Subject: Robot arm for our welding cells

Hello,

We build cells that weld steel racks and frames, and we want a six-axis industrial robot arm of our own for them. It will mostly do arc welding, with some light handling between welds. We expect to take 300 a year. It should be a middle-priced machine: sound, but with nothing in it that our customers won't use.

The arm must reach 1.6 m from its waist axis to the centre of its wrist, and carry 6 kg. The load's moments are up to 12 N m on the wrist's first two axes and 6 N m on the last. The waist must swing through at least 300°. We need at least 150°/s on the three main axes, 300°/s on the three wrist axes, and a repeatability of ±0.1 mm.

It stands on the floor, amid spatter and grinding dust, for two shifts a day, so please design to IP54. Our floor plates have four M16 threads on a 300 mm square. Tools follow ISO 9409-1-50-4-M6. The arm may weigh up to 170 kg, which our hoists can place. Our torch cable is about 25 mm thick, and the wire feeder, about 5 kg, should ride on the arm.

ISO 10218-1 applies. If a main axis runs away at full speed, with full load and at full stretch, it must be stopped mechanically.

The controller is a separate order. It stands in its own cabinet on single-phase 220 V, and the arm must unplug from it. After a month switched off, the arm must still know its position.

Kind regards,
Production engineering

The designer's answer:

The hard case is the arm stretched out level with everything hanging from the shoulder. A 12 N m moment from 6 kg puts the load 0.2 m ahead of the wrist centre. I split the reach into a shoulder 160 mm ahead of the waist, an upper arm of 600, and a forearm of 835 whose axis lies 140 above the elbow. At full stretch that gives 160 + 600 + √(835² + 140²) = 1,607 mm.

My link estimates are 18.5 kg for the upper arm, 17.5 for the elbow with its motors, 10.5 for the forearm and 2.1 for the wrist. With feeder and load, the shoulder holds 9.81 × (18.5 × 0.3 + 17.5 × 0.6 + 5 × 0.7 + 10.5 × 1.12 + 2.1 × 1.47 + 6 × 1.65) = 435 N m. The elbow, worked the same way, holds about 138 N m.

**Where the six motors sit**

J2 and J3 each get a cycloidal reducer with the motor on its axis. A belt beside the joint would free the centre for cables, but adds a stage and width. J2 has a 6 N m motor and 121:1, rated at 580 N m and 1,500 at peak. J3 has a 4 N m motor and 107.66:1; its drive is rated at 245 N m. Both hold the arm with margin.

The waist is different, as every cable must pass it. A motor on its axis would push the bundle outside, into a loop that sweeps the floor area. I use a hollow reducer and stand the motor 100 mm off the axis. A 22-tooth pinion drives a 78-tooth wheel, module 2, and the total is 78/22 × 32.54 = 115.4:1. The mesh has 0.08 mm of play. At full reach that is 0.08/78/32.54 × 1,607 = 0.05 mm, so the hardened flanks must be ground.

For the wrist I weigh motors at the elbow, driving through nested shafts, against two 100 W motors in the rear of the wrist fork. The latter weigh 0.6 kg each, and load J3 with 0.6 × 9.81 × (0.64 + 0.59) = 7 N m, or 3 % of its rating. That is cheaper than nested shafts. Each drives a belt under a side cover. The J5 belt turns an 80:1 strain-wave unit. The J6 belt turns a shaft on the bend axis, then a pair of mitre gears and a hollow 50:1 unit. J4 has a 200 W motor, a 20:36 belt and a hollow 50:1 unit.

A 25 mm torch cable through the wrist would need a far larger J6 unit and a clear path where the mitre gears lie. I run it outside, on two M6 bosses on the forearm, where it can snag. That stays open: a sprung guide for its slack must still be designed. The feeder bolts to four M6 threads on top of the elbow. A 15 mm bore through J6 remains for a thin line to the tool.

**Iron below the shoulder, aluminium beyond it**

Base and turret are ductile iron: stiff, and their weight loads no lifting joint. Upper arm, elbow, forearm tube, fork and wrist body are A356, heat-treated to T6, because every kilogram there costs shoulder torque. At 300 a year sand casting suits them. Die-casting tools for pieces this big would not pay, and weldments would need many hours of jigging. Casting asks for 1.2° of draft, about 3 mm of stock on most machined faces, and holes for the cores, which are plugged or covered afterwards. Covers are cut or milled from plate, and round pieces are turned.

Aluminium is weak under screw heads. An M10 screw of class 12.9 pulls about 45 kN on 106 mm² under its head, or 425 MPa. A 3 mm steel ring therefore lies under the twelve screws at J2. Their friction, 12 × 45 × 0.15 = 81 kN, beats the 1,500/0.035 = 43 kN that the peak torque asks for. Even so, 12 × 45 kN on the ring's 2,600 mm² is 208 MPa, and sand-cast A356-T6 may yield at 165: the preload must fall or the ring grow.

At J4, forearm, wrist and load hang with 59 × 0.9 + 103 × 0.38 + 21 × 0.73 = 108 N m. A 90 × 115 mm ball bearing at the barrel's mouth shares that with the reducer's own bearing. The forearm is two castings, so that the J4 screws can be reached through the open front of the tube before the fork goes on.

**Nine cables and four turning joints**

Nine cables and an earth wire fill 39 % of the 34 mm bore at the waist. Cables last longer twisted than sharply bent, so I lead them along each axis and give each joint a free length between grips: 165° in 0.47 m at J1, 135° in 0.69 m at J2, 170° in 0.67 m at J3 and 180° in 0.55 m at J4. None exceeds 360° a metre. At J2 and J3 the trunk runs in loops of 28 mm conduit on the far side, through swivels on the axes, and between them inside the upper arm. The loops add width, but the reducers can stay solid.

Two sockets on the base's rear panel take power and signals. One has pins and the other contact tubes, so they can't be swapped. Two lithium cells back up the absolute encoders. A month at 0.6 mA takes 0.43 Ah, well within one AA cell. Each cell has its own diode, so one can be changed while the other holds.

**When an axis runs away**

J1 brings about 330 J into its stop, and J2 about 250 J. At J2 the stop lies only 122 mm from the axis, so I keep its force down with a soft aluminium sleeve, 22 mm outside, 13 inside and 30 long, at each end of the travel. At peak drive torque it sees 1,500/0.122 = 12.3 kN on the 214 mm² of its chamfered end, or 58 MPa, a little over half its yield. In a run-in I expect it to crush by about 7 mm; then it is replaced. A drive that still pushes adds up to 12.3 × 7 = 86 J, which I have yet to work in. J1 and J3 each stop on a steel pin with an M20 stud in a polyurethane tyre. I expect about 60 kN on that of J1, against 272 mm² × 730 MPa = 200 kN that shear it. Struck 8 mm over its seat, it also bends, with 60,000 × 8/633 = 760 MPa. Shear and preload must be added and set against its yield of 1,100 before release, and J3's pin worked out likewise.

**Sealing, assembly and service**

The turret's skirt overlaps the drum's lip by 5 mm, and the well inside drains outward. Belt rooms are dry, under covers with 1 mm rubber gaskets. Gear rooms have seals, a grease nipple at one end and a plug at the other. J6's gears share a closed grease bath.

Assembly runs from the floor up: turret with its reducer on the base, the J1 and J2 motors, upper arm, elbow with its own two motors, forearm tube and fork, then the wrist from the sides and the front. The wrist motors follow with their leads, then the rest of the harness, and the covers close last. Wrist belts are reached under one cover each. The J4 belt comes off over the forearm's plug once its cover is open.

**Check against the brief**

- Reach: met, 1,607 mm.
- Load: met on rated torque. J4 gives 39 N m, J5 17 against 12 plus about 1 for the wrist itself, and J6 9.7 against 6.
- Speed: met, 175, 175 and 185°/s, then 330, 360 and 600°/s. All six motors then run above their rated 3,000 rpm, so these speeds are for short moves. At 600°/s the J6 motor is at its limit of 5,000 rpm, so J6 must slow by about 1 % when J5 bends at full speed against it. The controller must also correct the turn that J5 gives J6.
- Waist: met, 330°.
- Repeatability: to be tested. The reducers' lost motion adds to the 0.05 mm of the waist gears: one arc-minute, usual for cycloidal units, is 0.47 mm at full reach. Points must be approached from one side, or a tighter unit found.
- Mass: about 150 kg by estimate; to be weighed.
- Floor holes and tool flange: met, with a 300 mm square and four M6 on 50 mm.
- Feeder: its threads lie 55 × 54 mm apart; I still need your feeder's hole pattern.
- Torch cable: it has its bosses, but how it wraps as J4 turns is to be tested.
- ISO 10218-1: to be assessed together with the controller. It asks for a way to narrow the waist's travel, but the stop is fixed: seats for movable stops must be added to the base.
- Life at two shifts a day: to be tested, the twisted cables first.
- Unplugging and a month switched off: met.
- IP54: to be tested, as is spatter on the plastic conduits.
- Mechanical stops: to be proved by a drop test and run-ins. A full-speed run-in overloads that axis's reducer, so reducer, stop and lug roots must be checked afterwards.
- Cost: not costed. Heat treatment and gear grinding go to outside firms.
- The reducers' bolt circles are estimates, to be settled with the supplier before castings are drilled.

design.py (build123d, millimetres) builds the pieces and their assembly, and ends with product, the parts list, where each made piece names the folder of its shop programs. Its other words: bodies: what moves as one, the first standing still; joins: how the copies of a body hold; joints: a tree, each at 0 in the pose drawn; couples: gears, screws, belts and cables; cables: drawn only; order: each copy with the way it comes from, and how far; show: about six seconds of the product at work; stands: false if it is held, hung or bolted down; mounted: what a wall, door or bench holds; carries: the load of its use; yearly: how many are made in a year; spec: the ratings, loads, sizes and flows of such a product; drives: what moves each axis; tools: tool points with their payload. Part 1 of 5:

FILE: design.py
"""Six-axis arm for welding and handling: 6 kg payload, 1.6 m reach."""

import math
from collections import namedtuple
from functools import cache

from build123d import *


# ---------------------------------------------------------------- kinds of size
# A "way" is the side that a feature opens to. A "level" is a coordinate along it; a point (u, v) gives the other two.
# An outline is a list of circles (u, v, radius), anticlockwise, joined by tangents; a negative radius is hollow.
WAYS = {"+X": (1, 0, 0), "-X": (-1, 0, 0), "+Y": (0, 1, 0), "-Y": (0, -1, 0), "+Z": (0, 0, 1), "-Z": (0, 0, -1)}
Bolts = namedtuple("Bolts", "way level points d length kind", defaults=["ISO4762"])  # level: under the head
Holes = namedtuple("Holes", "way level points d depth kind pitch", defaults=["drill", 0])  # drill, flat, jig, ream or tap
Seat = namedtuple("Seat", "way top floor at d raw fit", defaults=[0, False])  # a round recess, opened from the raw hole
Spigot = namedtuple("Spigot", "way top floor at d raw")  # a round pilot, left standing in a face
Facing = namedtuple("Facing", "way top floor u0 u1 v0 v1 run", defaults=["u"])  # a strip of the face mill
Pocket = namedtuple("Pocket", "way top floor outline root", defaults=[0])  # root: the radius between its wall and its floor
Slanted = namedtuple("Slanted", "place cut")  # a cut that is turned off the axes
BackFace = namedtuple("BackFace", "way level depth at d")  # a screw seat behind a wall, cut through its bore
Round = namedtuple("Round", "start outside inside chamfer", defaults=[(), 0.5])  # steps (diameter, up to z); a cone adds its last diameter
Servo = namedtuple("Servo", "side bevel pcd screw spigot pilot flange length brake cap_d cap shaft shoulder reach key end_screw socket")
Plug = namedtuple("Plug", "thread d height outlet")  # outlet: height, length, diameter
Reducer = namedtuple("Reducer", "case output input")
Gland = namedtuple("Gland", "thread bore flats length height")  # length: of its thread

PITCH = {3: 0.5, 4: 0.7, 5: 0.8, 6: 1.0, 8: 1.25, 10: 1.5, 12: 1.75, 16: 2}
CLEARANCE = {3: 3.4, 4: 4.5, 5: 5.5, 6: 6.6, 8: 9, 10: 11}
HEAD = {3: (5.5, 2.5), 4: (7, 3), 5: (8.5, 4), 6: (10, 5), 8: (13, 6), 10: (16, 8)}  # ISO 4762: across, key
BUTTON = {3: (5.7, 1.65, 2), 4: (7.6, 2.2, 2.5), 5: (9.5, 2.75, 3), 10: (17.5, 5.5, 6)}  # ISO 7380: across, high, key
CENTRE = (0, 0)


def sign(way):
    return 1 if way[0] == "+" else -1


def polar(radius, angle, at=CENTRE):
    return at[0] + radius * math.cos(math.radians(angle)), at[1] + radius * math.sin(math.radians(angle))


def ring(count, pcd, start=0, at=CENTRE):
    return [polar(pcd / 2, start + 360 * k / count, at) for k in range(count)]


def grid(us, vs):
    return [(u, v) for u in us for v in vs]


def shifted(items, at):
    return [(u + at[0], v + at[1], *rest) for u, v, *rest in items]


def upright(items):
    return [(-v, u, *rest) for u, v, *rest in items]


def swung(items, angle):
    return [(*polar(u, angle, polar(v, angle + 90)), *rest) for u, v, *rest in items]


def box(u0, u1, v0, v1, r):
    return [(u1 - r, v0 + r, r), (u1 - r, v1 - r, r), (u0 + r, v1 - r, r), (u0 + r, v0 + r, r)]


def grown(outline, by):
    return [(u, v, r + by) for u, v, r in outline]


def corners(*points):
    """The outline of a polygon whose corners (u, v) or (u, v, radius) are rounded."""
    if sum(a[0] * b[1] - a[1] * b[0] for a, b in zip(points, points[1:] + points[:1])) < 0:
        points = points[::-1]
    outline = []
    for before, (u, v, *r), after in zip(points[-1:] + points[:-1], points, points[1:] + points[:1]):
        a, b = (Vector(p[0] - u, p[1] - v).normalized() for p in (before, after))
        centre = Vector(u, v) + (a + b) * (r[0] / abs(a.cross(b).Z) if r else 0)
        outline.append((centre.X, centre.Y, math.copysign(r[0], b.cross(a).Z) if r else 0))
    return outline


def clear(bolts, level, depth):
    return Holes(bolts.way, level, bolts.points, CLEARANCE[bolts.d], depth)


def sunk(bolts, level, d):
    return Holes(bolts.way, level, bolts.points, d, abs(level - bolts.level), "flat")


def tapped(bolts, level, through=0):
    """The threads for these screws in a face at this level: two pitches deeper than they reach, or through a wall."""
    pitch = PITCH[bolts.d]
    depth = (through or bolts.length - abs(bolts.level - level)) + 2 * pitch
    return Holes(bolts.way, level, bolts.points, bolts.d, round(depth, 1), "tap", pitch)


# ---------------------------------------------------------------- axes
J2_X, J2_Z = -160, 430  # the shoulder, from the waist axis and the floor
UPPER_ARM = 600
ELBOW_RISE = 140  # from J3 up to the line of J4
FOREARM = 835  # from J3 to the wrist centre
FLANGE_REACH = 80
J2 = (J2_X, J2_Z)
J3 = (0, UPPER_ARM)  # on the upper arm
J4 = (0, ELBOW_RISE)  # on the elbow

STOCK = 3  # machining stock on castings
DRAFT = 1.2  # on all cast walls
SLIP = 0.04  # clearance of a pilot
TIGHT = 0.02  # interference of a dowel in its blind hole
BEARING_FIT = 0.01  # interference or play of a bearing's ring
FACE_SEAL_DEPTH, THIN_SEAL_DEPTH = 1.9, 1.15  # they squeeze cords of 2.5 and 1.5 by 24 and 23 %
FACE_RING, CARRIER_RING, PILOT_RING = (42, 2.5), (90, 2.5), (100, 2.5)  # O-rings between faces
GASKET_T, GASKET_GAP = 1, 0.8
DOWEL, SMALL_DOWEL = (6, 16), (4, 8)
# Each dowel of 6 stands beside a pilot, and is a diamond pin. Its two lands lie along the bolt circle and clock the joint; toward the pilot
# it leaves 0.08 each way. Its head: across the lands, their width, across the relief, length
DIAMOND_HEAD = (5.97, 1, 4.6, 8.5)
ZERO_PIN, ZERO_NOTCH = 6, 4  # at its zero, J1 to J3 each take a setting pin through two holes, J4 to J6 a key in two notches
GLAND_PITCH = 1.5
TRUNK_GLAND, LARGE_GLAND, SMALL_GLAND = Gland(40, 32, 46, 14, 22), Gland(32, 25, 36, 14, 20), Gland(25, 19, 30, 14, 20)  # split, of polyamide
FITTING, GLAND_NUT_T, TRUNK_NUT_T = Gland(32, 25, 36, 8, 26), 4, 5  # the conduits' brass fittings, and lock nuts
CONDUIT_D, CONDUIT_BEND = 28, 90  # the harness's loops at J2 and J3
# The hard stop of J1 and of J3 is a short pin in a polyurethane tyre, struck 8 over its seat: 7 kN at the peak torque of J3, about 60 kN
# in a run-in of J1 at full speed, against 200 kN that shear it
BUFFER_D, BUFFER_H, BUFFER_STUD, BUFFER_KEY = 30, 14, (20, 1.5, 22), 10  # stud: thread, pitch, length
PEDESTAL_R = 18
LOCK_HOLE_D, CORE_PLUG, CORE_HOLE_R = 9, (52, 7), 23  # holes left by milling and casting are plugged
VENT_PLUG, VENT_SEAT_D = (8, 8, "ISO4026"), 12  # comes out while a gear room is greased
Clip = namedtuple("Clip", "bore offset width thickness", defaults=[12, 1])  # a P-clip; offset: from its screw to the cables

# ---------------------------------------------------------------- motors: flange at z = 0, shaft toward -z
SERVO_1200 = Servo(110, 23, 130, 8, 95, 5, 12, 135, 36, 78, 25, 19, 8, 40, 6, 6, 68)
SERVO_1800 = SERVO_1200._replace(length=165, socket=98)
SERVO_200 = Servo(60, 9, 70, 5, 50, 3, 6, 66, 18, 50, 14, 11, 4, 30, 4, 3, 36)
SERVO_100 = Servo(40, 6, 46, 4, 30, 2.5, 6, 76, 24, 36, 20, 8, 3, 25, 3, 3, 44)
SOCKET_PITCH, SOCKET_L = 1, 11
POWER_PLUG, ENCODER_PLUG = Plug(20, 26, 30, (20, 20, 15)), Plug(17, 22, 28, (20, 18, 12))  # neither fits the other's socket
FLAT_PLUG = (18, 12, 9)  # the keyed plug of the small motors
SPIGOT_RING = (92, 2)

# ---------------------------------------------------------------- base
FOOT_W, FOOT_T, FOOT_R, FOOT_RELIEF, FOOT_PAD = 340, 27, 24, 6, 50
ANCHORS = grid((-150, 150), (-150, 150))  # 18 mm holes for M16
FOOT_DOWELS, FOOT_DOWEL = [(-132, -132), (132, 132)], (10, 12)  # 10 H7, for the pins that locate the robot on its floor
DRUM_R, DRUM_BORE_R, DRUM_TOP, DRUM_LIP, DRUM_LIP_D = 160, 149, 143, 149, 307
FLOOR = (60, 72)  # the floor inside the drum
FLOOR_BOSS_R, FLOOR_UNDER, FLOOR_TOP, J1_SEAT = 84, 58, 82, 78
BOX_END, BOX_HALF, BOX_H, BOX_WALL = 225, 120, 120, 10
BOX_RIM = (10, 4)  # the rim that carries the connector box: its width, and how far it stands out
BOX_FLARE = (120, 10)  # where the box's sides begin to flare into the drum, and at what angle
BOX_WINDOW = box(-94, 94, 22, 98, 12)
J1_BUFFER, J1_BUFFER_Z, J1_PEDESTAL = (188, 0), DRUM_TOP, box(169, 207, -25, 25, 16)
J1_ZERO, J1_ZERO_Z = (174, 102), 140
BASE_LOCK_HOLES = ring(8, 250, 22.5)  # they hold the base on the mill
WEEPS, WEEP_D = grid((-24, 24), [FLOOR[1] + 4.5]), 8  # what gets in under the turret's skirt runs out here
J1_DRAIN, J1_DRAIN_R, DRAIN_RIB_R = Bolts("+Y", DRUM_R - 2, [(0, 68)], 12, 12, "ISO4026"), 41, 10  # old grease leaves under the reducer
FLOOR_PLATE_T = 2
FLOOR_PLATE_Z = FOOT_RELIEF - GASKET_GAP - FLOOR_PLATE_T
FLOOR_PLATE = [(207, -102, 16), (207, 102, 16), (128, 138, -20), (0, 0, 166), (128, -138, -20)]
FLOOR_SCREWS = Bolts("-Z", FLOOR_PLATE_Z, [*(polar(159, a) for a in (75, 120, 160, 200, 240, 285)), *grid([200], (-113, 113))], 5, 10, "ISO7380")
# A gland in a plate on two posts takes the twist of J1 off the sockets. It is reached from the rear
GRIP_X, GRIP_Z, GRIP_T, GRIP_POST = 152, 31, 4, 18
GRIP_HOLES = grid((-38, 38), [8])
GRIP_SCREWS = Bolts("+X", GRIP_X + GRIP_T, shifted(GRIP_HOLES, (0, GRIP_Z)), 5, 12)

FRAME_L, FRAME_WALL, PANEL_T = 34, 12, 4
FRAME_X = BOX_END + GASKET_GAP
PANEL_X = FRAME_X + FRAME_L + GASKET_GAP
FRAME = box(-124, 124, 3, 125, 8)
FRAME_SCREWS = Bolts("+X", FRAME_X + FRAME_L - 6, grid((-88, 88), (14, 107)), 5, 40)
PANEL_SCREWS = Bolts("+X", PANEL_X + PANEL_T, grid((-104, 104), (14, 107)), 5, 12)
SOCKETS = [(68, 64), (-4, 64)]  # upright heavy-duty housings of size 10 B: pins for power, contact tubes for signals
SOCKET_FLANGE, SOCKET_CUT, SOCKET_H, SOCKET_LEVER_W = (93, 43, 4), (66, 35), 26, 57
SOCKET_HOLES = grid((-41.5, 41.5), (-16, 16))
SOCKET_SCREWS = Bolts("+X", PANEL_X + PANEL_T + SOCKET_FLANGE[2], [p for at in SOCKETS for p in shifted(upright(SOCKET_HOLES), at)], 4, 8)
EARTH_SCREW = Bolts("+X", PANEL_X + PANEL_T, [(32, 27)], 5, 12)
TERMINAL_T, TERMINAL_L, TERMINAL_D, EARTH_SEAT = 0.8, 16, 4, 157.5  # ring terminals, and the bare seat of two on the drum
BASE_EARTH_SCREW = Bolts("+X", EARTH_SEAT + 2 * TERMINAL_T, [(0, 78)], 5, 10)
NUT_M5 = (8, 4.7)  # ISO 4032: across flats, high
BOARD_SIZE, BOARD_T, BOARD_AT, BOARD_LIFT = (60, 34), 1.6, (32, 78), 7
BOARD_HOLES = grid((-26, 26), (-13, 13))
BOARD_SCREWS = Bolts("-X", PANEL_X - BOARD_LIFT - BOARD_T, shifted(upright(BOARD_HOLES), BOARD_AT), 3, 12)
HATCH_AT, HATCH, HATCH_WINDOW = (-76, 61), box(-33, 33, -39, 39, 6), box(-21, 21, -31, 31, 3)  # the cells come out on this cover
HATCH_X, HATCH_HOLES = PANEL_X + PANEL_T + GASKET_GAP, grid((-27, 27), (-24, 24))
HATCH_SCREWS = Bolts("+X", HATCH_X + PANEL_T, shifted(HATCH_HOLES, HATCH_AT), 4, 8)
HOLDER, CELL_D, CELL_L, CELL_PITCH = (58, 38, 12, 2), 14.3, 50.3, 22
HOLDER_HOLES = [(-18, 0), (18, 0)]
HOLDER_SCREWS = Bolts("-X", HATCH_X - HOLDER[3], shifted(upright(HOLDER_HOLES), HATCH_AT), 3, 5)

# ---------------------------------------------------------------- J1
# Reducers have z = 0 at the face that their case is bolted to, and +z toward the output.
J1_FACE = 132
J1_REDUCER = Reducer(  # hollow cycloidal unit, size RV-50C
    Round(-14, [(182 - SLIP, -9), (178, -5.6), (182 - SLIP, 0), (222, 20), (184, 44)], [(151, 6), (139, 22), (151, 44)]),
    Round(-14, [(150 - SLIP, 5.5), (138, 22.5), (150 - SLIP, 54)], [(67, 26), (57, 54)]),
    Round(-35, [(56 - SLIP, -32), (88, -16), (66, 24)], [(46, 24)]))
J1_RING = (178, 2.5, -7.3)  # O-ring: bore, cord, place on the pilot
J1_CASE_SCREWS = Bolts("-Z", J1_FACE - 20, ring(8, 206, 37.5), 8, 35)
J1_OUTPUT_SCREWS = Bolts("-Z", FLOOR_UNDER, ring(9, 122, 30), 10, 35)
J1_DOWEL_ANGLE = 10
J1_DOWEL = polar(61, J1_DOWEL_ANGLE)
J1_TUBE = Round(0, [(68, 4), (42 - SLIP, 147)], [(38, 147)], 0.8)
J1_TUBE_Z = FLOOR_UNDER - 4
J1_LINER = Round(0, [(38.1, 147), (46, 152)], [(36.4, 5, 34), (34, 149), (34, 152, 40)], 0.3)  # the cables slide on it; both mouths are flared
J1_TUBE_SCREWS = Bolts("-Z", J1_TUBE_Z, ring(3, 58, 60), 4, 12)
MODULE, PINION_TEETH, WHEEL_TEETH = 2, 22, 78
BACKLASH = 0.04
J1_MOTOR_ANGLE = 60
J1_MOTOR = polar(MODULE * (PINION_TEETH + WHEEL_TEETH) / 2, J1_MOTOR_ANGLE)
PINION_TURN = (J1_MOTOR_ANGLE + 180 - 180 / PINION_TEETH) % (360 / PINION_TEETH)
PINION_SPAN, WHEEL_SPAN = (-41, -19), (3, 16)  # where their teeth lie
PINION = Round(PINION_SPAN[0], [(MODULE * (PINION_TEETH + 2), PINION_SPAN[1]), (32, -8)], [(19, -8)])
WHEEL_Z = 164
WHEEL = Round(0, [(90, WHEEL_SPAN[0]), (MODULE * (WHEEL_TEETH + 2), WHEEL_SPAN[1]), (53, 18), (50 + BEARING_FIT, 25)], [(56, 3.5), (44, 25)])
WHEEL_SCREWS = Bolts("+Z", WHEEL_Z + 10, ring(6, 74), 5, 20)
BEARING_6810, BEARING_6808, BEARING_608 = (50, 65, 7), (40, 52, 7), (8, 22, 7)
J1_BEARING_Z, J1_BEARING_FLOAT = WHEEL_Z + 18, 1  # the outer ring slides in its seat, and stands this far off the floor
J1_SEAL = (42, 55, 7)

# ---------------------------------------------------------------- turret
TURRET_R, SKIRT_R, SKIRT_BORE_R, SKIRT_Z, RIM_Z, DECK, DECK_UNDER = 165, 163, 156, 144, 164, 201, 187
DECK_FRONT = -52  # the deck is machined behind this line
TRAY_R, TRAY_HALF = 215, 90
GEAR_ROOM_R, GEAR_WALL_R, PINION_ROOM_R, PINION_ROOM_Z = 88, 101, 29, 149
J1_MOTOR_PAD = shifted(box(-58, 58, -58, 58, 12), J1_MOTOR)
J1_MOTOR_SCREWS = Bolts("+Z", DECK + SERVO_1200.flange, ring(4, SERVO_1200.pcd, 45, J1_MOTOR), 8, 22)
PINION_SCREW = Bolts("-Z", DECK + PINION.start - 3, [J1_MOTOR], 6, 16)
STOP_DOG, STOP_DOG_HALF = box(-191, -157, 146, 196, 5), 22
STOP_DOG_HOLES = [(8, 162), (8, 178)]
MARK_PAD, MARK_PAD_Y = box(-20, 20, 147, 190, 5), -166
LOCK_HOLES = grid([-84], (-102, 102))  # they hold the turret on the mill
NIPPLE_AT, NIPPLE_THREAD = (0, 176), (8, 1, 6)
J1_VENT = Bolts("+Z", DECK, [(-28, 62)], *VENT_PLUG)
COLUMN = corners((-62, 192), (-62, J2_Z), (-256, 403), (-237, 272, 200), (-219, 218, 60), (-184, 186, 20), (-140, 186))
COLUMN_Y, COLUMN_WALL, COLUMN_FOOT = (-58, 29), 11, -112
COLUMN_ROOM = corners((-73, 214, 10), (-73, 355, 8), (-160, 303, 100), (-240, 351, 6), (-226, 274, 190), (-210, 225, 50), (-198, 214, 10))
COLUMN_WINDOW = (-150, 245)
SHOULDER_R, SHOULDER_NEAR, SHOULDER_RECESS_R = 101, -60, 90
LOOP_D, LOOP_PATH = 16, [(-136, 509), (-65, 551), (-65, 435)]

HOOD_TOP, HOOD_WALL = 244, 4
HOOD = [(-24, -42, 14), (40, -78, -22), (90, -100, 28), (133, -102, -12), (185, -74, 16), (0, 0, TRAY_R),
        (185, 74, 16), (122, 76, 14), (98, 39, -10), (-24, 15, 14)]
HOOD_SCREWS = Bolts("+Z", HOOD_TOP - 5, [(-26, -44), (92, -114), (187, -76), (187, 76)], 5, 45)
HOOD_BOSSES = (225, 278, 315, 45)  # the way from each screw to the wall
# A riser on the hood carries the harness's upper grip. Its pilot hangs past the heads of its screws, and keeps the cables off them
RISER_Z, RISER_H, RISER_BORE, RISER_PILOT, RISER_FOOT = HOOD_TOP, 106, 34, 37, 54
RISER = Round(-9, [(RISER_PILOT - 0.2, 0), (RISER_FOOT, 14), (48, RISER_H)],
              [(RISER_BORE, RISER_H - 22), (TRUNK_GLAND.thread - GLAND_PITCH, RISER_H - 17), (TRUNK_GLAND.thread, RISER_H)])
RISER_SCREWS = Bolts("-Z", HOOD_TOP - HOOD_WALL, ring(3, 46, 30), 4, 12)
SHEET_T, BEND_R, WALL_CORNER = 4, 4, 14
GUARD_Y, GUARD_X, GUARD_H, GUARD_WING, GUARD_ANGLE, GUARD_FOOT = -125, (-26, 49), 100, 58, 63, 26
GUARD_HOLES = grid((-6, 22), (236, 279))
GUARD_SCREWS = Bolts("+Z", DECK + SHEET_T, grid((-8, 34), [GUARD_Y + 19]), 5, 12)
BRACKET_AT, BRACKET_W, BRACKET_FOOT = (-29, 146, 298), 44, 44  # the harness bracket
BRACKET_SCREWS = Bolts("+Z", DECK + SHEET_T, grid([BRACKET_AT[0]], (BRACKET_AT[1] - 20, BRACKET_AT[1] - 35)), 5, 12)

# ---------------------------------------------------------------- J2
J2_FACE, RING_SEAT, J2_WEB = 32, 8, 20
J2_REDUCER = Reducer(  # cycloidal unit, size RV-60N
    Round(-11, [(150 - SLIP, -8), (146, -4.6), (150 - SLIP, 0), (183, 20), (152, 35)], [(131, 4), (119, 18), (131, 35)]),
    Round(-11, [(130 - SLIP, 3.5), (118, 18.5), (130 - SLIP, 56)], [(38, 8), (26, 56)]),
    Round(-28, [(34, 6), (22, 42)], [(19, 5), (6.6, 42)]))
J2_RING = (146, 2.5, -6.3)
RING_PILOT = 100
MOTOR_RING = Round(-5, [(RING_PILOT - SLIP, 0), (175, 12)], [(80, 6), (95, 12)])  # the red ring, +z toward the motor
J2_MOTOR_Y = RING_SEAT - 12
RING_SCREWS = Bolts("-Y", J2_MOTOR_Y + 6.5, ring(4, 156, 0, J2), 6, 12)
J2_MOTOR_SCREWS = Bolts("-Y", J2_MOTOR_Y - SERVO_1800.flange, ring(4, SERVO_1800.pcd, 45, J2), 8, 22)
J2_CASE_SCREWS = Bolts("+Y", J2_FACE + 20, ring(16, 169, 11.25, J2), 8, 30)
J2_DRAW_SCREW = Bolts("+Y", J2_FACE + 42, [J2], 6, 50)
J2_VENT = Bolts("-X", J2_X - 92, [(15.5, J2_Z + 32)], *VENT_PLUG)
J2_RANGE, J2_STOP_R, J2_STOP_Y, STOP_MARGIN = (-135, 75), 122, 56, 0.4
# Just past each end of that range, a lug of the arm meets a sleeve of soft aluminium on a block of the turret. The sleeve bears the drive's
# peak torque (12 kN) unharmed. In a run-in at full speed and stretch (250 J) it is crushed by 7 under 26 to 43 kN, and is then replaced
SLEEVE_L, SLEEVE_FLOOR = 30, 4
CRUSH_SLEEVE = Round(0, [(22, SLEEVE_L)], [(CLEARANCE[6], SLEEVE_L)])
SLEEVE_BORE = Holes("+Z", SLEEVE_L, [CENTRE], 13, SLEEVE_L - SLEEVE_FLOOR, "flat")
J2_LUG_FACES = ((90, 17), (0, -10))  # on the arm: the radius that a face is parallel to, and how far anticlockwise of it the face lies
STOP_SPAN, STOP_STOCK, STOP_ROOT_R = (J2_STOP_R - 15, J2_STOP_R + 13), 2, 5
# The sleeves' seats on the turret, likewise, and the way that each faces.
J2_SEATS = [(angle - limit - math.copysign(STOP_MARGIN, limit), face + math.copysign(SLEEVE_L, face), "-Z" if face > 0 else "+Z")
            for (angle, face), limit in zip(J2_LUG_FACES, J2_RANGE)]
J2_BLOCK = shifted(corners(*(point for angle, seat, way in J2_SEATS for point in
                             swung([(r, seat + sign(way) * STOP_STOCK, 5) for r in (STOP_SPAN[0] - 4, STOP_SPAN[1] + 3)][::sign(way)], angle))), J2)
J2_BLOCK_Y, J2_FOOT_Y, STOP_BLEND = 68, 41, 3
J2_FOOT = corners((-238, 298, 12), (-186, 280, 30), (-142, 280, 10), (-142, 324, 10), (-180, 327, 40), (-218, 340, 10))
SLEEVE_SCREWS = [Bolts(way, seat + sign(way) * SLEEVE_FLOOR, [(J2_STOP_R, J2_STOP_Y)], 6, 12) for _, seat, way in J2_SEATS]
J2_ZERO, J2_ZERO_EAR = (0, J2_STOP_R), box(-12, 12, SHOULDER_R - 8, J2_STOP_R + 9, 3)  # from J2

# ---------------------------------------------------------------- upper arm: origin on J2
ARM_NEAR, BAND_NEAR, STEP_NEAR, ARM_SIDE, ARM_PARTING, ARM_FAR, HUB_FAR, ARM_WALL = 70, 72, 83, 92, 100, 150, 156, 8
ARM = corners((-76, -6), (73, -6), (121, 280, 1800), (117, 560, 260), (66, 652, 40), (-48, 604), (14, 450, 420), (-3, 195, 760))
STEP = corners((-52, 6), (66, 6), (115, 284, 1700), (111, 560, 250), (61, 641, 34), (-34, 594), (24, 450, 420), (11, 192, 760))
BAND = corners((-30, 10), (61, 10), (110, 288, 1600), (106, 560, 240), (57, 634, 30), (-18, 590), (38, 450, 420), (26, 190, 760))
ARM_ROOM = corners((-62, 16, 8), (68, 16, 8), (113, 280, 1790), (109, 558, 250), (62, 640, 30), (-34, 602, 8), (22, 451, 428), (5, 193, 768))
BAND_ROOM = corners((24, 150, 10), (80, 150, 10), (104, 290, 900), (101, 520, 10), (28, 520, 10), (42, 430, 300), (35, 200, 300))
ARM_BLENDS = [(102, STEP_NEAR, 280), (29, STEP_NEAR, 450)]
BAND_THREADS = [(40, 128), (63, 455)]  # M6, for cable clamps
J2_HUB_R, J3_HUB_R, HUB_TOP_R, HUB_MOUTH_R, HUB_FLOOR = 92, 70, 62, 46, 102
J2_OUTPUT, J3_OUTPUT = J2_FACE + 56, 86
CLAMP_RING_T, J2_OUTPUT_PCD, J3_OUTPUT_PCD = 3, 70, 66  # steel rings spread the screws' load on the aluminium
J2_OUTPUT_SCREWS = Bolts("+Y", HUB_FLOOR + CLAMP_RING_T, ring(12, J2_OUTPUT_PCD, 15), 10, 30)
J3_OUTPUT_SCREWS = Bolts("+Y", HUB_FLOOR + CLAMP_RING_T, ring(9, J3_OUTPUT_PCD, 20, J3), 8, 30)
J2_DOWEL, J3_DOWEL = (52, 0), (33, 0)
# Each stop lug of J2 is a broad tooth with rounded roots, on a buttress that runs into the hub.
J2_LUG_Y, BUTTRESS_Y = 44, (71, 106)
FRONT_BUTTRESS = corners((-48, 68, 5), (30, 68, 5), (35, 140, 6), (-25, 140, 6))
REAR_BUTTRESS = corners((58, -56, 5), (141, -21, 10), (141, 17, 10), (84, 68, 5), (58, 68, 5))
FRONT_LUG = box(-19.2, 30, 94, 136, 7), box(-18.6, 17, 95, STOP_SPAN[1], 7)  # at its root, and at its end
REAR_LUG = [corners((u0, low, 7), (u1, low, 7), (u1, outer, 7), (u0, inner, 7))
            for u0, u1, low, outer, inner in ((94, 136.5, -12.2, 15, 53), (95, STOP_SPAN[1], -11.6, 9, 28))]
LUG_R, LUG_Y = 16, 56  # the half width of the stop lugs of J3, and their ends
J3_STOP_R, J3_LUGS, J3_LUG_SPAN = 88, (274, 337), (72, 95)  # the lugs pass under the belt cover
J3_LUG_RIB = corners((75, ARM_PARTING), (76, LUG_Y + 2, 2), (91, LUG_Y + 2, 2), (92, ARM_PARTING))  # it backs each lug against the other
J3_LUG_ROOT = polar(LUG_R, J3_LUGS[1] + 90, polar(sum(J3_LUG_SPAN) / 2, J3_LUGS[1], J3))  # rounded, under the rear lug's struck face
# Each hub has a nipple on its rim. A drilling leads from it between two output screws to a pocket over the reducer's bore
GREASE_POCKET_R, GREASE_POCKET_DEPTH, GREASE_DRILL_DEPTH, HUB_NIPPLE_ANGLES = 18, 6.5, 6, (270, 120)
GREASE_DRILLS = ((7, 45), (4, 12))  # diameter, and the radius that it reaches
# A smooth cap lies over each ring of output screws, and the harness turns over it. Its screw, in thread sealant, closes the grease pocket
HUB_CAP, HUB_CAP_Y = Round(0, [(28, 10.3), (90, 12.5)], [(10.5, 6), (19, 12.5)], 0.8), HUB_FLOOR + STOCK
HUB_CAP_SCREWS = Bolts("+Y", HUB_CAP_Y + HUB_CAP.inside[0][1], [CENTRE, J3], 10, 16, "ISO7380")
ROUND_COVER_D, ROUND_COVER_T, ROUND_COVER_HOLES = 116, 4, ring(4, 105, 45)
HUB_COVER_SCREWS = Bolts("+Y", HUB_FAR + GASKET_GAP + ROUND_COVER_T, ROUND_COVER_HOLES + shifted(ROUND_COVER_HOLES, J3), 4, 12)
SIDE_COVER, SIDE_COVER_T = box(-122, 122, -29, 29, 24), 4
SIDE_WINDOW = box(-108, 108, -19, 19, 16)
SIDE_COVER_HOLES = grid((-96, 0, 96), (-24, 24))
HAND_HOLE, HAND_HOLE_RIM_R, HAND_HOLE_Y = (55, 324), 35, (137, 152)  # round and thick-rimmed, so that the arm stays a closed tube
HARNESS_X, HARNESS_Y, HARNESS_HUB_Y, CLIP = 62, 126, 130, Clip(21, 17)
CLIP_SEAT, CLIP_Z = HARNESS_Y - CLIP.bore / 2 - CLIP.thickness, HAND_HOLE[1] + 6
CLIP_SCREW = Bolts("+Y", CLIP_SEAT + CLIP.thickness, [(HARNESS_X - CLIP.offset, CLIP_Z)], 5, 10)
ARM_EARTH_SCREW = Bolts("+Y", CLIP_SEAT + TERMINAL_T, [(HARNESS_X - CLIP.offset, HAND_HOLE[1] - 10)], 5, 10)

# ---------------------------------------------------------------- elbow: origin on J3
J3_FACE, J3_MOTOR_Y, J3_BARREL_R, J3_BLOCK_HALF = 36, -50, 70, 59
J3_REDUCER = Reducer(  # cycloidal unit, size RV-25N
    Round(-11, [(113 - SLIP, -8), (109, -4.6), (113 - SLIP, 0), (133, 18), (112, 30)], [(95, 0), (85, 14), (95, 30)]),
    Round(-11, [(94 - SLIP, -0.5), (84, 14.5), (94 - SLIP, 50)], [(22, 50)]),
    Round(-78, [(34, -38), (20, 40)], [(19, -45), (6.6, 40)]))
J3_RING = (109, 2.5, -6.3)
J3_CASE_SCREWS = Bolts("+Y", J3_FACE + 18, ring(16, 123, 11.25), 5, 30)
J3_MOTOR_SCREWS = Bolts("-Y", J3_MOTOR_Y - SERVO_1200.flange, ring(4, SERVO_1200.pcd, 45), 8, 25)
J3_DRAW_SCREW = Bolts("+Y", J3_FACE + 40, [CENTRE], 6, 100)
J3_BUFFER_ANGLE, J3_BUFFER_Y = 169, 54
J3_BUFFER, J3_ZERO = polar(J3_STOP_R, J3_BUFFER_ANGLE), polar(J3_STOP_R - 2, J3_LUGS[1])
# The buffer's pedestal runs along the J3 barrel to both sides, so that it bears a run-in at either end
J3_PEDESTAL = swung([(*polar(78, -25), 11), (J3_STOP_R, 0, PEDESTAL_R), (*polar(78, 25), 11), (0, 0, -66)], J3_BUFFER_ANGLE)
J3_VENT = Bolts("+X", J3_BARREL_R - 2, [(-5, 0)], *VENT_PLUG)
NECK, NECK_HALF, NECK_NOSE_R = corners((-187, 89), (-62, -63), (0, -40), (0, 56), (-56, 70), (-56, 120), (-187, 120)), 32, 24
NECK_ROOM = corners((-172, 90, 4), (-72, -30, 4), (-68, 14, 20), (-44, 54, 4), (-60, 63, 4), (-92, 63, 6), (-92, 90, 4))
NECK_BOSS = (-99, 42, 18)
NECK_RIB_H, NECK_RIB_W, NECK_RIB_ANGLE, NECK_RIB_L = 2, 8, 219.4, 40  # from the boss round the nose
NECK_BAND = [(*NECK_BOSS[:2], 7), (-86, 86, 7)]  # from the boss up to the barrel
NECK_WEB = corners((-93, 57, 3), (-50, 17, 3), (-50, 66, 3), (-88, 66, 3))  # from that band to the motor's block
ELBOW_BLENDS = [(-140, 49, 97), (-123, -NECK_HALF, 82), (-58, -NECK_HALF, 10), (-99, -NECK_HALF, 60), (-63, NECK_HALF, 28)]
TOP_RAIL, TOP_LUGS, TOP_RAIL_Y = box(-66, 66, 50, 67, 4), [box(-76, -48, 50, 88, 8), box(40, 68, 50, 77, 8)], -44
BARREL_R, BARREL_FRONT, BARREL_ROOM = 66, -198, (58, -128, -82)
FEEDER_RIBS, FEEDER_HALF, FEEDER_TOP = (-143, -88), 36, 210
FEEDER_HOLES = grid(FEEDER_RIBS, (-27, 27))
JUNCTION = corners((-178, 96, 30), (-178, 205.5, 52), (-100, 205.5, 12), (-113, 96, 20))  # its flat back clears the upper arm when J3 folds over
JUNCTION_MOUTH = corners((-163, 111, 15), (-163, 190.5, 37), (-116, 190.5, 4), (-126, 111, 8))
JUNCTION_Y, JUNCTION_GLAND = 126, (-142, 148)
JUNCTION_BAND = box(-130, -108, 195, 208.5, 3)
CABLE_WAY, CABLE_WAY_Z = corners((-130, 30), (-98, 30), (-98, 46), (-124, 70), (-130, 70)), (116, 166)  # from the junction box into the barrel
JUNCTION_SCREWS = Bolts("+Y", JUNCTION_Y + GASKET_GAP + ROUND_COVER_T, [(-169, 126), (-160, 179), (-112, 195), (-117.5, 134), (-134, 105)], 4, 12)
CASE_FRONT, CASE_FLOOR, CASE_RIM, CASE_WALL, CASE_EDGE = -75, -66, -53, 9, 5
BELT_CASE = shifted([(0, -30, 30), (30, -20, 38), (0, 0, 68), (-128, 27, 14), (-128, -27, 14)], J4)
BELT_COVER_T, BELT_COVER_WALL, BELT_COVER_PAD = 16, 3.5, 8  # pad: its wall round the two small fittings
BELT_COVER_ROOM = [(0, 0, 31), (-125, 25, 5), (-125, -25, 5)]  # over belt and pulleys, clear of the notches of the corner screws
BELT_COVER_BOSS = (46, 9)  # the large gland screws into it with no lock nut, and its thread ends 3.8 from the J4 pulley
BELT_COVER_X = CASE_RIM + GASKET_GAP
BELT_COVER_HOLES = [*(polar(63.5, a) for a in (0, 75)), (32, -53.5), (-66, 49.5), (-66, -45), (-133, 35), (-133, -35)]
BELT_COVER_SCREWS = Bolts("+X", BELT_COVER_X + BELT_COVER_T - 4.5, shifted(BELT_COVER_HOLES, J4), 4, 20)
CASE_GLANDS = [(41, 19), (41, -19)]  # the forearm's socket, and the gland of the J3 leads
WRIST_SOCKET = SMALL_GLAND._replace(length=8)
WRIST_PLUG, WRIST_SOCKET_H = Plug(23, 28, 34, None), 6  # it passes the large gland's hole, so that the J4 belt comes off over it

# ---------------------------------------------------------------- belts HTD 5M
BELT_PITCH, BELT_W, BELT_T = 5, 9, 1.7
GROOVE_DEPTH, GROOVE_R, GROOVE_FLARE, TOOTH_TIP_R = 2.16, 1.56, 7, 0.48  # the HTD 5M pulley groove; flare: of each flank, in degrees
SMALL_TEETH, LARGE_TEETH = 20, 36
SMALL_OD, LARGE_OD = (round(n * BELT_PITCH / math.pi - 1.14, 2) for n in (SMALL_TEETH, LARGE_TEETH))
PULLEY_L, PULLEY_FLANGE, BELT_AT = 14, (36, 2), 2.5
BEVEL_PULLEY = Round(0, [PULLEY_FLANGE, (SMALL_OD, PULLEY_L)], [(8, PULLEY_L)], 0.3)
# A motor's pulley has a hub that reaches the shaft's shoulder, and ends 1 beyond the shaft, so that its washer clamps it.
WRIST_PULLEY, J4_PULLEY = (Round(s.shoulder + PULLEY_L - s.reach - 1, [(s.shaft + 9, 0), *BEVEL_PULLEY.outside], [(s.shaft, PULLEY_L)], 0.3)
                           for s in (SERVO_100, SERVO_200))
PULLEY_WASHER_T = 1.5
J4_BELT_SPAN, J5_BELT_SPAN, J6_BELT_SPAN = 99.2, 197.5, 245  # belts of 340, 495 and 590

# ---------------------------------------------------------------- J4
J4_FACE = -140
J4_REDUCER = Reducer(  # hollow strain-wave unit, size 25
    Round(-24, [(90 - SLIP, 0), (110, 8), (92, 14)], [(39, -20), (81, 2), (87, 14)]),
    Round(-19, [(80, 2.5), (86 - SLIP, 21)], [(74, 1), (39, 13), (29, 21)]),
    Round(-47, [(38 - SLIP, -30), (38, -16), (73, -4), (38, 12)], [(29, 12)]))
J4_CASE_SCREWS = Bolts("-X", J4_FACE - 8, ring(12, 101, 15, J4), 4, 16)
# A hub carries the forearm in a second bearing at the barrel's mouth, which shares its moment with the reducer's own.
BEARING_6818 = (90, 115, 13)
J4_OUTPUT = J4_FACE - J4_REDUCER.output.outside[-1][1]
J4_HUB_X, J4_HUB_L = J4_OUTPUT + 4, 42
J4_HUB_RELIEF = 0.3  # its shoulder stands off the forearm, so that only the end of its pilot bears
J4_HUB = Round(0, [(95, 28), (BEARING_6818[0] + BEARING_FIT, J4_HUB_L - J4_HUB_RELIEF), (86 - SLIP, J4_HUB_L + 4)], [(86, 4), (40, J4_HUB_L + 4)])
J4_SHAFT_X = J4_FACE + 30
J4_SHAFT = Round(0, [(49.2, 36), (50 + BEARING_FIT, 44), (53, 51), (LARGE_OD, 65)], [(38, 17), (31, 65)])
J4_SET_SCREWS = Bolts("-Y", -J4_SHAFT.outside[0][0] / 2, grid((J4_SHAFT_X + 5, J4_SHAFT_X + 12), [ELBOW_RISE]), 4, 6, "ISO4026")
J4_ACCESS, J4_ACCESS_D, J4_ACCESS_Y = (J4_SHAFT_X + 8.5, ELBOW_RISE), 16, -65  # the key reaches them here, before the motor goes on
J4_BEARING_X = J4_SHAFT_X + 37
J4_MOTOR = (-J4_BELT_SPAN, ELBOW_RISE)
J4_PLATE_X, J4_PLATE_T, J4_PLATE_HALF, SLOT_TRAVEL = -69, 6, 30, 1
J4_MOTOR_SCREWS = Bolts("-X", CASE_FRONT - SERVO_200.flange, ring(4, SERVO_200.pcd, 45, J4_MOTOR), 5, 18)
J4_PULLEY_X = CASE_FRONT + SERVO_200.shoulder - J4_PULLEY.start
J4_PULLEY_SCREW = Bolts("+X", J4_PULLEY_X + PULLEY_L + PULLEY_WASHER_T, [J4_MOTOR], 3, 8, "ISO7380")
J4_ADJUSTER = Bolts("-Y", -139, [(J4_PLATE_X + J4_PLATE_T / 2, ELBOW_RISE)], 3, 14)
J4_LEAD = (CASE_FRONT - SERVO_200.socket, ELBOW_RISE - SERVO_200.side / 2 - FLAT_PLUG[2] / 2)
GROMMET_Y, GROMMET_HOLE = -64, 11
J4_TUBE = Round(0, [(28, 157), (46, 160)], [(24, 160)], 0.5)  # its collar is shut in between the hub and the forearm
J4_TUBE_X = J4_OUTPUT - J4_HUB_L + J4_TUBE.outside[0][1]

# ---------------------------------------------------------------- forearm tube: origin in its rear face
TUBE_START = BARREL_FRONT - 1
TUBE_L, TUBE_FLANGE_R, FORK_FLANGE_R, TUBE_R, TUBE_ROOM_R = 344, 64, 59, 41, 35
TUBE_PROFILE = [(TUBE_FLANGE_R, -12, 2), (57, -12.5), (57, -18, 2), (51, -19, 2), (52, -42, 60), (TUBE_R, -130, 400), (TUBE_R, -290, 20), (53, -334, 5), (FORK_FLANGE_R - 2, -335, 1.5)]
TUBE_RIDGE = (40, 33.5, 54, 11)  # half width at its foot and at its top, height, radius of its shoulders
TUBE_RIB = corners((-21, 50), (21, 50), (20, 57.5, 1), (0, 58), (-20, 57.5, 1))  # along the top of the ridge
RIDGE_FLARES = ((-42, -11, 3, 3), (-284, -337, 9, 2))  # into each flange: from, to, how much wider and higher
TUBE_RIDGE_ROOM = corners((-33, 8), (33, 8), (27.5, 48.5, 6), (-27.5, 48.5, 6))
TUBE_SIDE, TUBE_COVER_AT, TUBE_WALL_X = 44, (-159, 9), -16
WASHER_M5 = (5.3, 10, 1)  # ISO 7089, hardened; they spread the screws' load on the aluminium
J4_OUTPUT_SCREWS = Bolts("-X", TUBE_WALL_X - WASHER_M5[2], ring(8, 56, 22.5), 5, 65)
J4_DOWEL, FORK_DOWEL = (36, 0), (46, 0)
TUBE_CLIP, TUBE_CLIP_AT = Clip(15, 14), (-240, -13, 6)  # takes the twist of J4 off the wrist motors' plugs
TUBE_CLIP_SEAT, TUBE_CLIP_BACK = TUBE_CLIP_AT[1] + TUBE_CLIP.bore / 2 + TUBE_CLIP.thickness, 5
TUBE_CLIP_SCREW = Bolts("-Y", TUBE_CLIP_SEAT - TUBE_CLIP.thickness, shifted([TUBE_CLIP_AT[::2]], (0, TUBE_CLIP.offset)), 5, 10)
DRESS_BOSSES = grid((-85, -230), [44])  # tapped M6 for the clamps of a torch cable, which runs outside
TUBE_COVER_SCREWS = [Bolts(w, sign(w) * (TUBE_SIDE + GASKET_GAP + SIDE_COVER_T - 2), shifted(SIDE_COVER_HOLES, TUBE_COVER_AT), 4, 8, "ISO7380") for w in ("-Y", "+Y")]

# ---------------------------------------------------------------- fork: origin at the wrist centre
FORK_BACK = FOREARM + TUBE_START - TUBE_L
CHEEK = [(0, 0, 46), (205, -74, -80), (269, 4, 18), (241, 39, 46)]  # the covers' outline
CHEEK_PROUD, CHEEK_RIM, CHEEK_FLOOR, CHEEK_SEAT = 5.5, 78, 57, 54
CHEEK_STEP = (66, 1.5)  # where the body steps down to the covers' rims, and how far
HUMP_RIBS, BEAD_R, BEAD_H = (229, 240, 251), 3, 1.2  # along the slope; a bead like them runs from the slot to the first
CHEEK_BOSS_R, CHEEK_BOSS_Y = 40, (-44, 38)  # inside the slot, on each side of the wrist body
SLOT_HALF, SLOT_END, SLOT_R, SLOT_BEVEL, FORK_SLOPE = 51.5, 161, 30, 3, 9.2
SLOT_MOUTH = (44, 50)  # round the wrist body the slot is narrower: up to where, and its half width
BELLY_R, BELLY_ROOM_R, TORCH_HOLE_R, TORCH_WALL = 30, 24, 16, 7
MOTOR_ROOM, MOTOR_ROOM_HALF = [(179, 19, 9), (268, 22, 12), (241, 39, 41), (179, 62, 9)], 47
FORK_PILOT = (70, 4)
FORK_SCREWS = Bolts("-X", FORK_BACK - 6, [polar(42, a) for a in (60, 90, 120, 240, 270, 300)], 5, 16)
WRIST_COVER_T, PULLEY_ROOM = 8, (20.5, 5.5)  # the recess over a belt: radius, depth
WRIST_COVER_HOLES = [(-41, 0), (14.5, 43.5), (95.5, 56.5), (181.5, 70.5), (246, 79.5), (281.5, 21), (254, -3), (180.5, 7.5), (98.5, -15), (24, -35.5)]
WRIST_COVER_SCREWS = [Bolts(w, sign(w) * (CHEEK_RIM + GASKET_GAP + 2), WRIST_COVER_HOLES, 4, 12) for w in ("-Y", "+Y")]
J5_BELT_ANGLE, J6_BELT_ANGLE = 12.5, 11
J5_MOTOR, J6_MOTOR = polar(J5_BELT_SPAN, J5_BELT_ANGLE), polar(J6_BELT_SPAN, J6_BELT_ANGLE)
PLATE_T, PLATE = 4, box(-33, 33, -21, 21, 8)
PLATE_SLOTS = [(-27, -8), (-27, 8), (27, 0)]
WRIST_SIDES = (("+Y", J5_MOTOR), ("-Y", J6_MOTOR))
PLATE_SCREWS = [Bolts(w, sign(w) * (CHEEK_SEAT + PLATE_T), shifted(PLATE_SLOTS, at), 4, 12) for w, at in WRIST_SIDES]
WRIST_MOTOR_SCREWS = [Bolts(w, -sign(w) * (CHEEK_SEAT - SERVO_100.flange), ring(4, SERVO_100.pcd, 45, at)[::2], 4, 10) for w, at in (("-Y", J5_MOTOR), ("+Y", J6_MOTOR))]
PULLEY_Y = CHEEK_SEAT + SERVO_100.shoulder - WRIST_PULLEY.start
PULLEY_SCREWS = [Bolts(w, sign(w) * (PULLEY_Y + PULLEY_L + PULLEY_WASHER_T), [p], 3, 8, "ISO7380") for w, at in WRIST_SIDES for p in (at, CENTRE)]

# ---------------------------------------------------------------- J5 and J6
J5_FACE, J5_D, J5_L = 59.5, 70, 29.5

BEARING_6801, BEARING_686, BEARING_6805 = (12, 21, 5), (6, 13, 5), (25, 37, 7)  # the 6801 is sealed, and keeps the J5 unit's grease off the belt
J5_REDUCER = Reducer(  # flat strain-wave unit, size CSD-20-2UH; its input shaft runs in a bearing on each side of the cam
    Round(0, [(J5_D - SLIP, 25.5)], [(54, 15), (49, 25.5)]),
    Round(3, [(53, 14.5), (48, 25.5), (44 - SLIP, J5_L)], [(50.6, 12), (11, J5_L - BEARING_686[2]), (BEARING_686[1] - BEARING_FIT, J5_L)]),
    Round(-19.5, [(8, J5_FACE - PULLEY_Y), (12 - BEARING_FIT, 0), (14, 3), (50, 10), (8, J5_L - BEARING_686[2]), (6 - BEARING_FIT, J5_L)], (), 0.3))
J5_HOUSING_T = 6
J5_LOBES = [(*polar(38.5, a), 3.5) for a in (336.5, 12.5, 48.5, 105, 140, 220, 262)]  # they lie between the cover's bosses
J5_HOUSING = [*J5_LOBES[:5], (0, 0, J5_D / 2), *J5_LOBES[5:], (0, 0, J5_D / 2)]
J5_HOUSING_SCREWS = Bolts("+Y", J5_FACE + J5_HOUSING_T, [lobe[:2] for lobe in J5_LOBES], 3, 14)
J5_CASE_SCREWS = Bolts("+Y", J5_FACE + J5_HOUSING_T, ring(8, 62, J5_BELT_ANGLE), 3, 12)
CHEEK_SCREWS = Bolts("-Y", -CHEEK_SEAT - 5, ring(4, 65, 45), 4, 14)
WRIST_NEAR, WRIST_FAR, WRIST_WALL, J5_OUTPUT, J5_DOWEL = -42, 33, 25, J5_FACE - J5_L, (15, 0)
J5_OUTPUT_SCREWS = Bolts("-Y", WRIST_WALL, ring(8, 30, 22.5), 4, 14)
EAR_R, WRIST_R, WRIST_NECK_R, HOUSING_R, HOUSING_FLAT, HOUSING_X = 37, 31, 35, 55, 48, (-43, -64)
# The mitre gears and the J6 unit share a bath of fluid grease. Lip seals close it at the bevel shaft, the near ear and the J6 tube, and O-rings
# at the J5 output, the J6 case and the tool flange. It is filled to four fifths, so that it stays under the seals' 0.5 bar when hot.
BEVEL_SEAL, EAR_SEAL, J6_SEAL = (12, 19, 5), (55, 63, 5), (18, 24, 4)
J5_FACE_RING, J6_CASE_RING, J6_FACE_RING = (38, 1.5), (60, 1.5), (24, 1.5)
BEVEL_BEARINGS, EAR_BEARING, J6_SEAL_X = (34, 50), 29, 26
SEAL_LAND = (BEVEL_BEARINGS[0] + BEARING_608[2], BEVEL_BEARINGS[1])  # the shaft's hardened and ground collar between its bearings
BEVEL_SEAL_Z, EAR_SEAL_Z = SEAL_LAND[1] - BEVEL_SEAL[2] - 1.5, -WRIST_NEAR - EAR_SEAL[2]
BEVEL_HOUSING = Round(EAR_BEARING, [(BEARING_6808[0] + BEARING_FIT, EAR_BEARING + BEARING_6808[2]), (43, EAR_SEAL_Z - 0.3), (EAR_SEAL[0], 1 - WRIST_NEAR),
                                    (56 - SLIP, CHEEK_SEAT), (74, CHEEK_SEAT + 5)],
                      [(22 - BEARING_FIT, SEAL_LAND[0]), (17, BEVEL_SEAL_Z), (BEVEL_SEAL[1], SEAL_LAND[1]), (22 - BEARING_FIT, CHEEK_SEAT + 5)])
SPACER_Z = BEVEL_BEARINGS[1] + BEARING_608[2]
SPACER = Round(0, [(11, PULLEY_Y - SPACER_Z)], [(8.1, PULLEY_Y - SPACER_Z)], 0.3)
MITRE_NOSE, MITRE_WASHER_D = 17.3, 13
BEVEL_SHAFT = Round(MITRE_NOSE + 0.5, [(8, SEAL_LAND[0]), (BEVEL_SEAL[0], SEAL_LAND[1]), (8, PULLEY_Y + PULLEY_L - 0.5)], (), 0.3)
MITRE_END_SCREW = Bolts("-Z", MITRE_NOSE - PULLEY_WASHER_T, [CENTRE], 3, 8, "ISO7380")
KEY, KEY_SEAT, KEYS_AT = (2, 8), 2.8, (23, PULLEY_Y + 6)  # DIN 6885 for a shaft of 8
MITRE_MODULE, MITRE_TEETH, MITRE_FACE, MITRE_SPIRAL = 1.5, 28, 7.5, 35
MITRE_PLAY = 0.12  # the bought gears' flanks are drawn as facets, this far inside their true form
DRIVING_SHIM, DRIVEN_SHIM = (8.1, 12, 0.5), (25.1, 35, 0.5)  # one behind each gear, chosen to set the mesh
WRIST_GREASE_PLUGS = [Bolts(w, sign(w) * (WRIST_R - 0.5), [CENTRE], 6, 6, "ISO4026") for w in ("-Z", "+Z")]
J6_FACE = -55
J6_REDUCER = Reducer(  # hollow strain-wave unit, size 17, with a seal on its output and none on its fast shaft
    Round(-21, [(60 - SLIP, 0), (80, 6)], [(37, -14), (55, 2), (59, 6)]),
    Round(-13.5, [(54, 2.5), (58 - SLIP, 13)], [(50, -3), (37, 5), (32, 6), (19, 13)]),
    Round(-38, [(25, -22.5), (28, -21), (25, -14), (28, -13), (49, -6), (28, -2), (25, 5)], [(19, 5)], 0.3))
J6_BEARINGS = (-21, -2)
MITRE_SET_SCREW_Z, MITRE_HUB_R, MITRE_BACK, MITRE_FLAT = 28, 17, 32, 12
J6_CASE_SCREWS = Bolts("-X", J6_FACE - 6, ring(8, 71, 22.5), 3, 12)
CAP = Round(0, [(106, 7)], [(73, 7)], 1)
CAP_SCREWS = Bolts("-X", HOUSING_X[1] - 2.8, ring(6, 94, 30), 4, 10)
# Tool flange to ISO 9409-1-50-4-M6, which asks for a recess 6 deep; the collar of the J6 tube lies 0.2 under its floor.
TOOL_RECESS, J6_COLLAR = (31.5, 6.5), (22, 1.5)
RECESS_FLOOR = FLANGE_REACH - TOOL_RECESS[1]
J6_TUBE_END = RECESS_FLOOR - 0.2
COLLAR_SEAT = J6_TUBE_END - J6_COLLAR[1]
FLANGE = Round(65.5, [(72, 74), (63, FLANGE_REACH)], [(58, 68), (18, COLLAR_SEAT), (J6_COLLAR[0] + 0.1, RECESS_FLOOR), (TOOL_RECESS[0], FLANGE_REACH)])
FLANGE_SCREWS = Bolts("-X", -75.5, ring(8, 48, 22.5), 4, 14)
TOOL_THREADS, TOOL_DOWEL = ring(4, 50, 45), (0, 25)
J6_TUBE = Round(-31, [(17.9, COLLAR_SEAT), (J6_COLLAR[0], J6_TUBE_END)], [(15, J6_TUBE_END)], 0.3)


# ---------------------------------------------------------------- modelling helpers
def spot(way, level, u=0, v=0):
    return {"X": (level, u, v), "Y": (u, level, v), "Z": (u, v, level)}[way[-1]]


def plane(way, level, at=CENTRE):
    return Plane(spot(way, level, *at), (0, 1, 0) if way[1] == "X" else (1, 0, 0), WAYS[way])


def on(way, level, at=CENTRE, turn=0):
    """The place of a piece whose own z points this way."""
    return plane(way, level, at).location * Rot(0, 0, turn)


def local(way, u, v):
    return (u, -v) if way in ("-X", "+Y", "-Z") else (u, v)


def trace(outline):
    """An outline's arcs as (start, middle, end); straight lines join them."""
    normals = [math.degrees(math.atan2(b[1] - a[1], b[0] - a[0]) - math.acos(max(-1, min(1, round((a[2] - b[2]) / math.dist(a[:2], b[:2]), 12)))))
               for a, b in zip(outline, outline[1:] + outline[:1])]
    arcs = []
    for (u, v, r), first, last in zip(outline, normals[-1:] + normals[:-1], normals):
        sweep = (last - first) % 360 if r > 0 else -((first - last) % 360)
        arcs.append([polar(r, first + sweep * f, (u, v)) for f in (0, 0.5, 1)])
    return arcs


def shape(outline, way="+Z", level=0, where=None):
    """A sketch of an outline."""
    with BuildSketch(where or plane(way, level)) as sketch:
        if len(outline) == 1:
            with Locations(local(way, *outline[0][:2])):
                Circle(outline[0][2])
        else:
            arcs = [[local(way, *p) for p in arc] for arc in trace(outline)]
            with BuildLine():
                for arc, following in zip(arcs, arcs[1:] + arcs[:1]):
                    if math.dist(arc[0], arc[2]) > 1e-6:
                        ThreePointArc(*arc)
                    if math.dist(arc[2], following[0]) > 1e-6:
                        Line(arc[2], following[0])
            make_face()
    return sketch.sketch


def slab(axis, start, end, outline, taper=0, edge=0):
    """An outline extruded from one level to another, with draft and a rounded far edge."""
    way = ("+" if end > start else "-") + axis[-1]
    with BuildPart() as part:
        extrude(shape(outline, way, start), abs(end - start), taper=taper)
        if edge:
            fillet(part.faces().sort_by(Axis((0, 0, 0), WAYS[way]))[-1].edges(), edge)
    return part.part


def pillow(axis, low, high, outline, edge):
    """An outline extruded between two levels, with both edges rounded."""
    with BuildPart() as part:
        extrude(shape(outline, "+" + axis, low), high - low)
        ends = part.faces().sort_by(Axis((0, 0, 0), WAYS["+" + axis]))
        fillet([*ends[0].edges(), *ends[-1].edges()], edge)
    return part.part


def wedge(axis, start, end, outlines):
    """A body that tapers from one outline to another."""
    with BuildPart() as part:
        loft([shape(outline, "+" + axis, level) for outline, level in zip(outlines, (start, end))], ruled=True)
    return part.part


def blend(part, radius, *points):
    """Fillets the inside corner that runs past each point."""
    for point in points:
        fillet(min(part.edges(), key=lambda edge: edge.distance_to(point)), radius)


def turned(axis, profile, at=CENTRE):
    """A profile of (radius, level) or (radius, level, corner radius), revolved."""
    across = (0, 1, 0) if axis == "X" else (1, 0, 0)
    origin, along = spot(axis, 0, *at), WAYS["+" + axis]
    with BuildPart() as part:
        revolve(shape(corners(*profile), where=Plane(origin, across, Vector(across).cross(Vector(along)))), Axis(origin, along))
    return part.part


def peg(axis, start, end, at, radius, edge=0):
    """A round boss with draft."""
    top = radius - abs(end - start) * math.tan(math.radians(DRAFT))
    return turned(axis, [(0, start), (radius, start), (top, end, edge) if edge else (top, end), (0, end)], at)


def roof(axis, low, high, pull="Y", half=250):
    """What lies between two faces across an axis, which lean in by the draft from the parting at 0."""
    lean = half * math.tan(math.radians(DRAFT))
    points = [(0, low), (half, low + lean), (half, high - lean), (0, high), (-half, high - lean), (-half, low + lean)]
    return slab("XYZ".replace(axis, "").replace(pull, ""), -400, 400, corners(*[p if pull < axis else p[::-1] for p in points]))


def contour(start, steps, chamfer, inside=False):
    """The points (radius, z) of a row of diameters, with a chamfer on each outside edge."""
    out, points = -1 if inside else 1, []
    for k, (d, end, *cone) in enumerate(steps):
        r, begin = d / 2, steps[k - 1][1] if k else start
        if cone:
            points += [(r, begin), (cone[0] / 2, end)]
            continue
        for z, toward, other in ((begin, 1, k - 1), (end, -1, k + 1)):
            rise = out * (r - steps[other][2 if other < k and steps[other][2:] else 0] / 2) if 0 <= other < len(steps) else chamfer
            c = min(chamfer, rise) if rise > 0 else 0
            points += [(r - out * c, z), (r, z + toward * c)][::toward] if c else [(r, z)]
    return [p for p, q in zip(points, points[1:] + [None]) if q is None or math.dist(p, q) > 1e-6]


def lathed(sizes):
    """A turned blank along z."""
    outside = contour(sizes.start, sizes.outside, sizes.chamfer)
    inside = contour(sizes.start, sizes.inside, sizes.chamfer, True) if sizes.inside else [(0, sizes.start), (0, outside[-1][1])]
    return turned("Z", outside + inside[::-1])


def cutters(cut):
    """The room that one machining feature takes out."""
    if isinstance(cut, Slanted):
        return [cut.place * room for room in cutters(cut.cut)]
    s, axis = sign(cut.way), cut.way[1]
    if isinstance(cut, Holes):
        r, depth = cut.d / 2, cut.depth
        if cut.kind == "tap":
            core = r - cut.pitch / 2
            profile = [(r, -depth), (core, -depth), (core, -depth - 2 * cut.pitch), (0, -depth - 2 * cut.pitch - 0.364 * core)]
        elif cut.kind == "ream":
            profile = [(r, -depth), (r - 0.1, -depth), (r - 0.1, -depth - 1), (0, -depth - 1 - 0.364 * (r - 0.1))]
        else:
            profile = [(r, -depth), (0, -depth - r * {"drill": 0.364, "jig": 0.6, "flat": 0}[cut.kind])]  # points of 140, 118 and 180 degrees
        drill = turned("Z", [(0, 0), (r, 0), *profile])
        return [on(cut.way, cut.level, at) * drill for at in cut.points]
    if isinstance(cut, Seat):
        r, lead = cut.d / 2, 0.5 if cut.fit else 0
        mouth = [(r, cut.top - s * lead), (r + lead, cut.top)] if lead else [(r, cut.top)]
        return [turned(axis, [(0, cut.floor), (r, cut.floor), *mouth, (0, cut.top)], cut.at)]
    if isinstance(cut, Spigot):
        r = cut.d / 2
        return [turned(axis, [(r, cut.floor), (cut.raw / 2, cut.floor), (cut.raw / 2, cut.top), (r - 0.5, cut.top), (r, cut.top - s * 0.5)], cut.at)]
    if isinstance(cut, Facing):
        return [slab(axis, cut.floor, cut.top + s, box(cut.u0, cut.u1, cut.v0, cut.v1, 0))]
    if isinstance(cut, BackFace):
        return [slab(axis, cut.level, cut.level - s * cut.depth, [(*cut.at, cut.d / 2)])]
    return [slab(axis, cut.top, cut.floor, cut.outline, 0, cut.root)]


def machine(cuts):
    """Takes the machining features out of the part that is being built."""
    if cuts:
        add([room for cut in cuts for room in cutters(cut)], mode=Mode.SUBTRACT)


def keyway(shaft, width):
    """How far a hub's keyway (DIN 6885) reaches from the axis."""
    return shaft / 2 + {2: 1, 3: 1.4, 4: 1.8, 6: 2.8}[width]


def gland_hole(way, level, points, gland, wall):
    return Holes(way, level, points, gland.thread, wall + 2 * GLAND_PITCH, "tap", GLAND_PITCH)


def stud_holes(way, level, points):
    thread, pitch, length = BUFFER_STUD
    return Holes(way, level, points, thread, length + 2 * pitch, "tap", pitch)


def core_plug_seat(way, level, at):
    return Seat(way, level, level - sign(way) * CORE_PLUG[1], at, CORE_PLUG[0], 2 * CORE_HOLE_R, True)


def zero_notch(way, level, depth, start, end):
    return Pocket(way, level, level - sign(way) * depth, [(*start, ZERO_NOTCH / 2), (*end, ZERO_NOTCH / 2)])
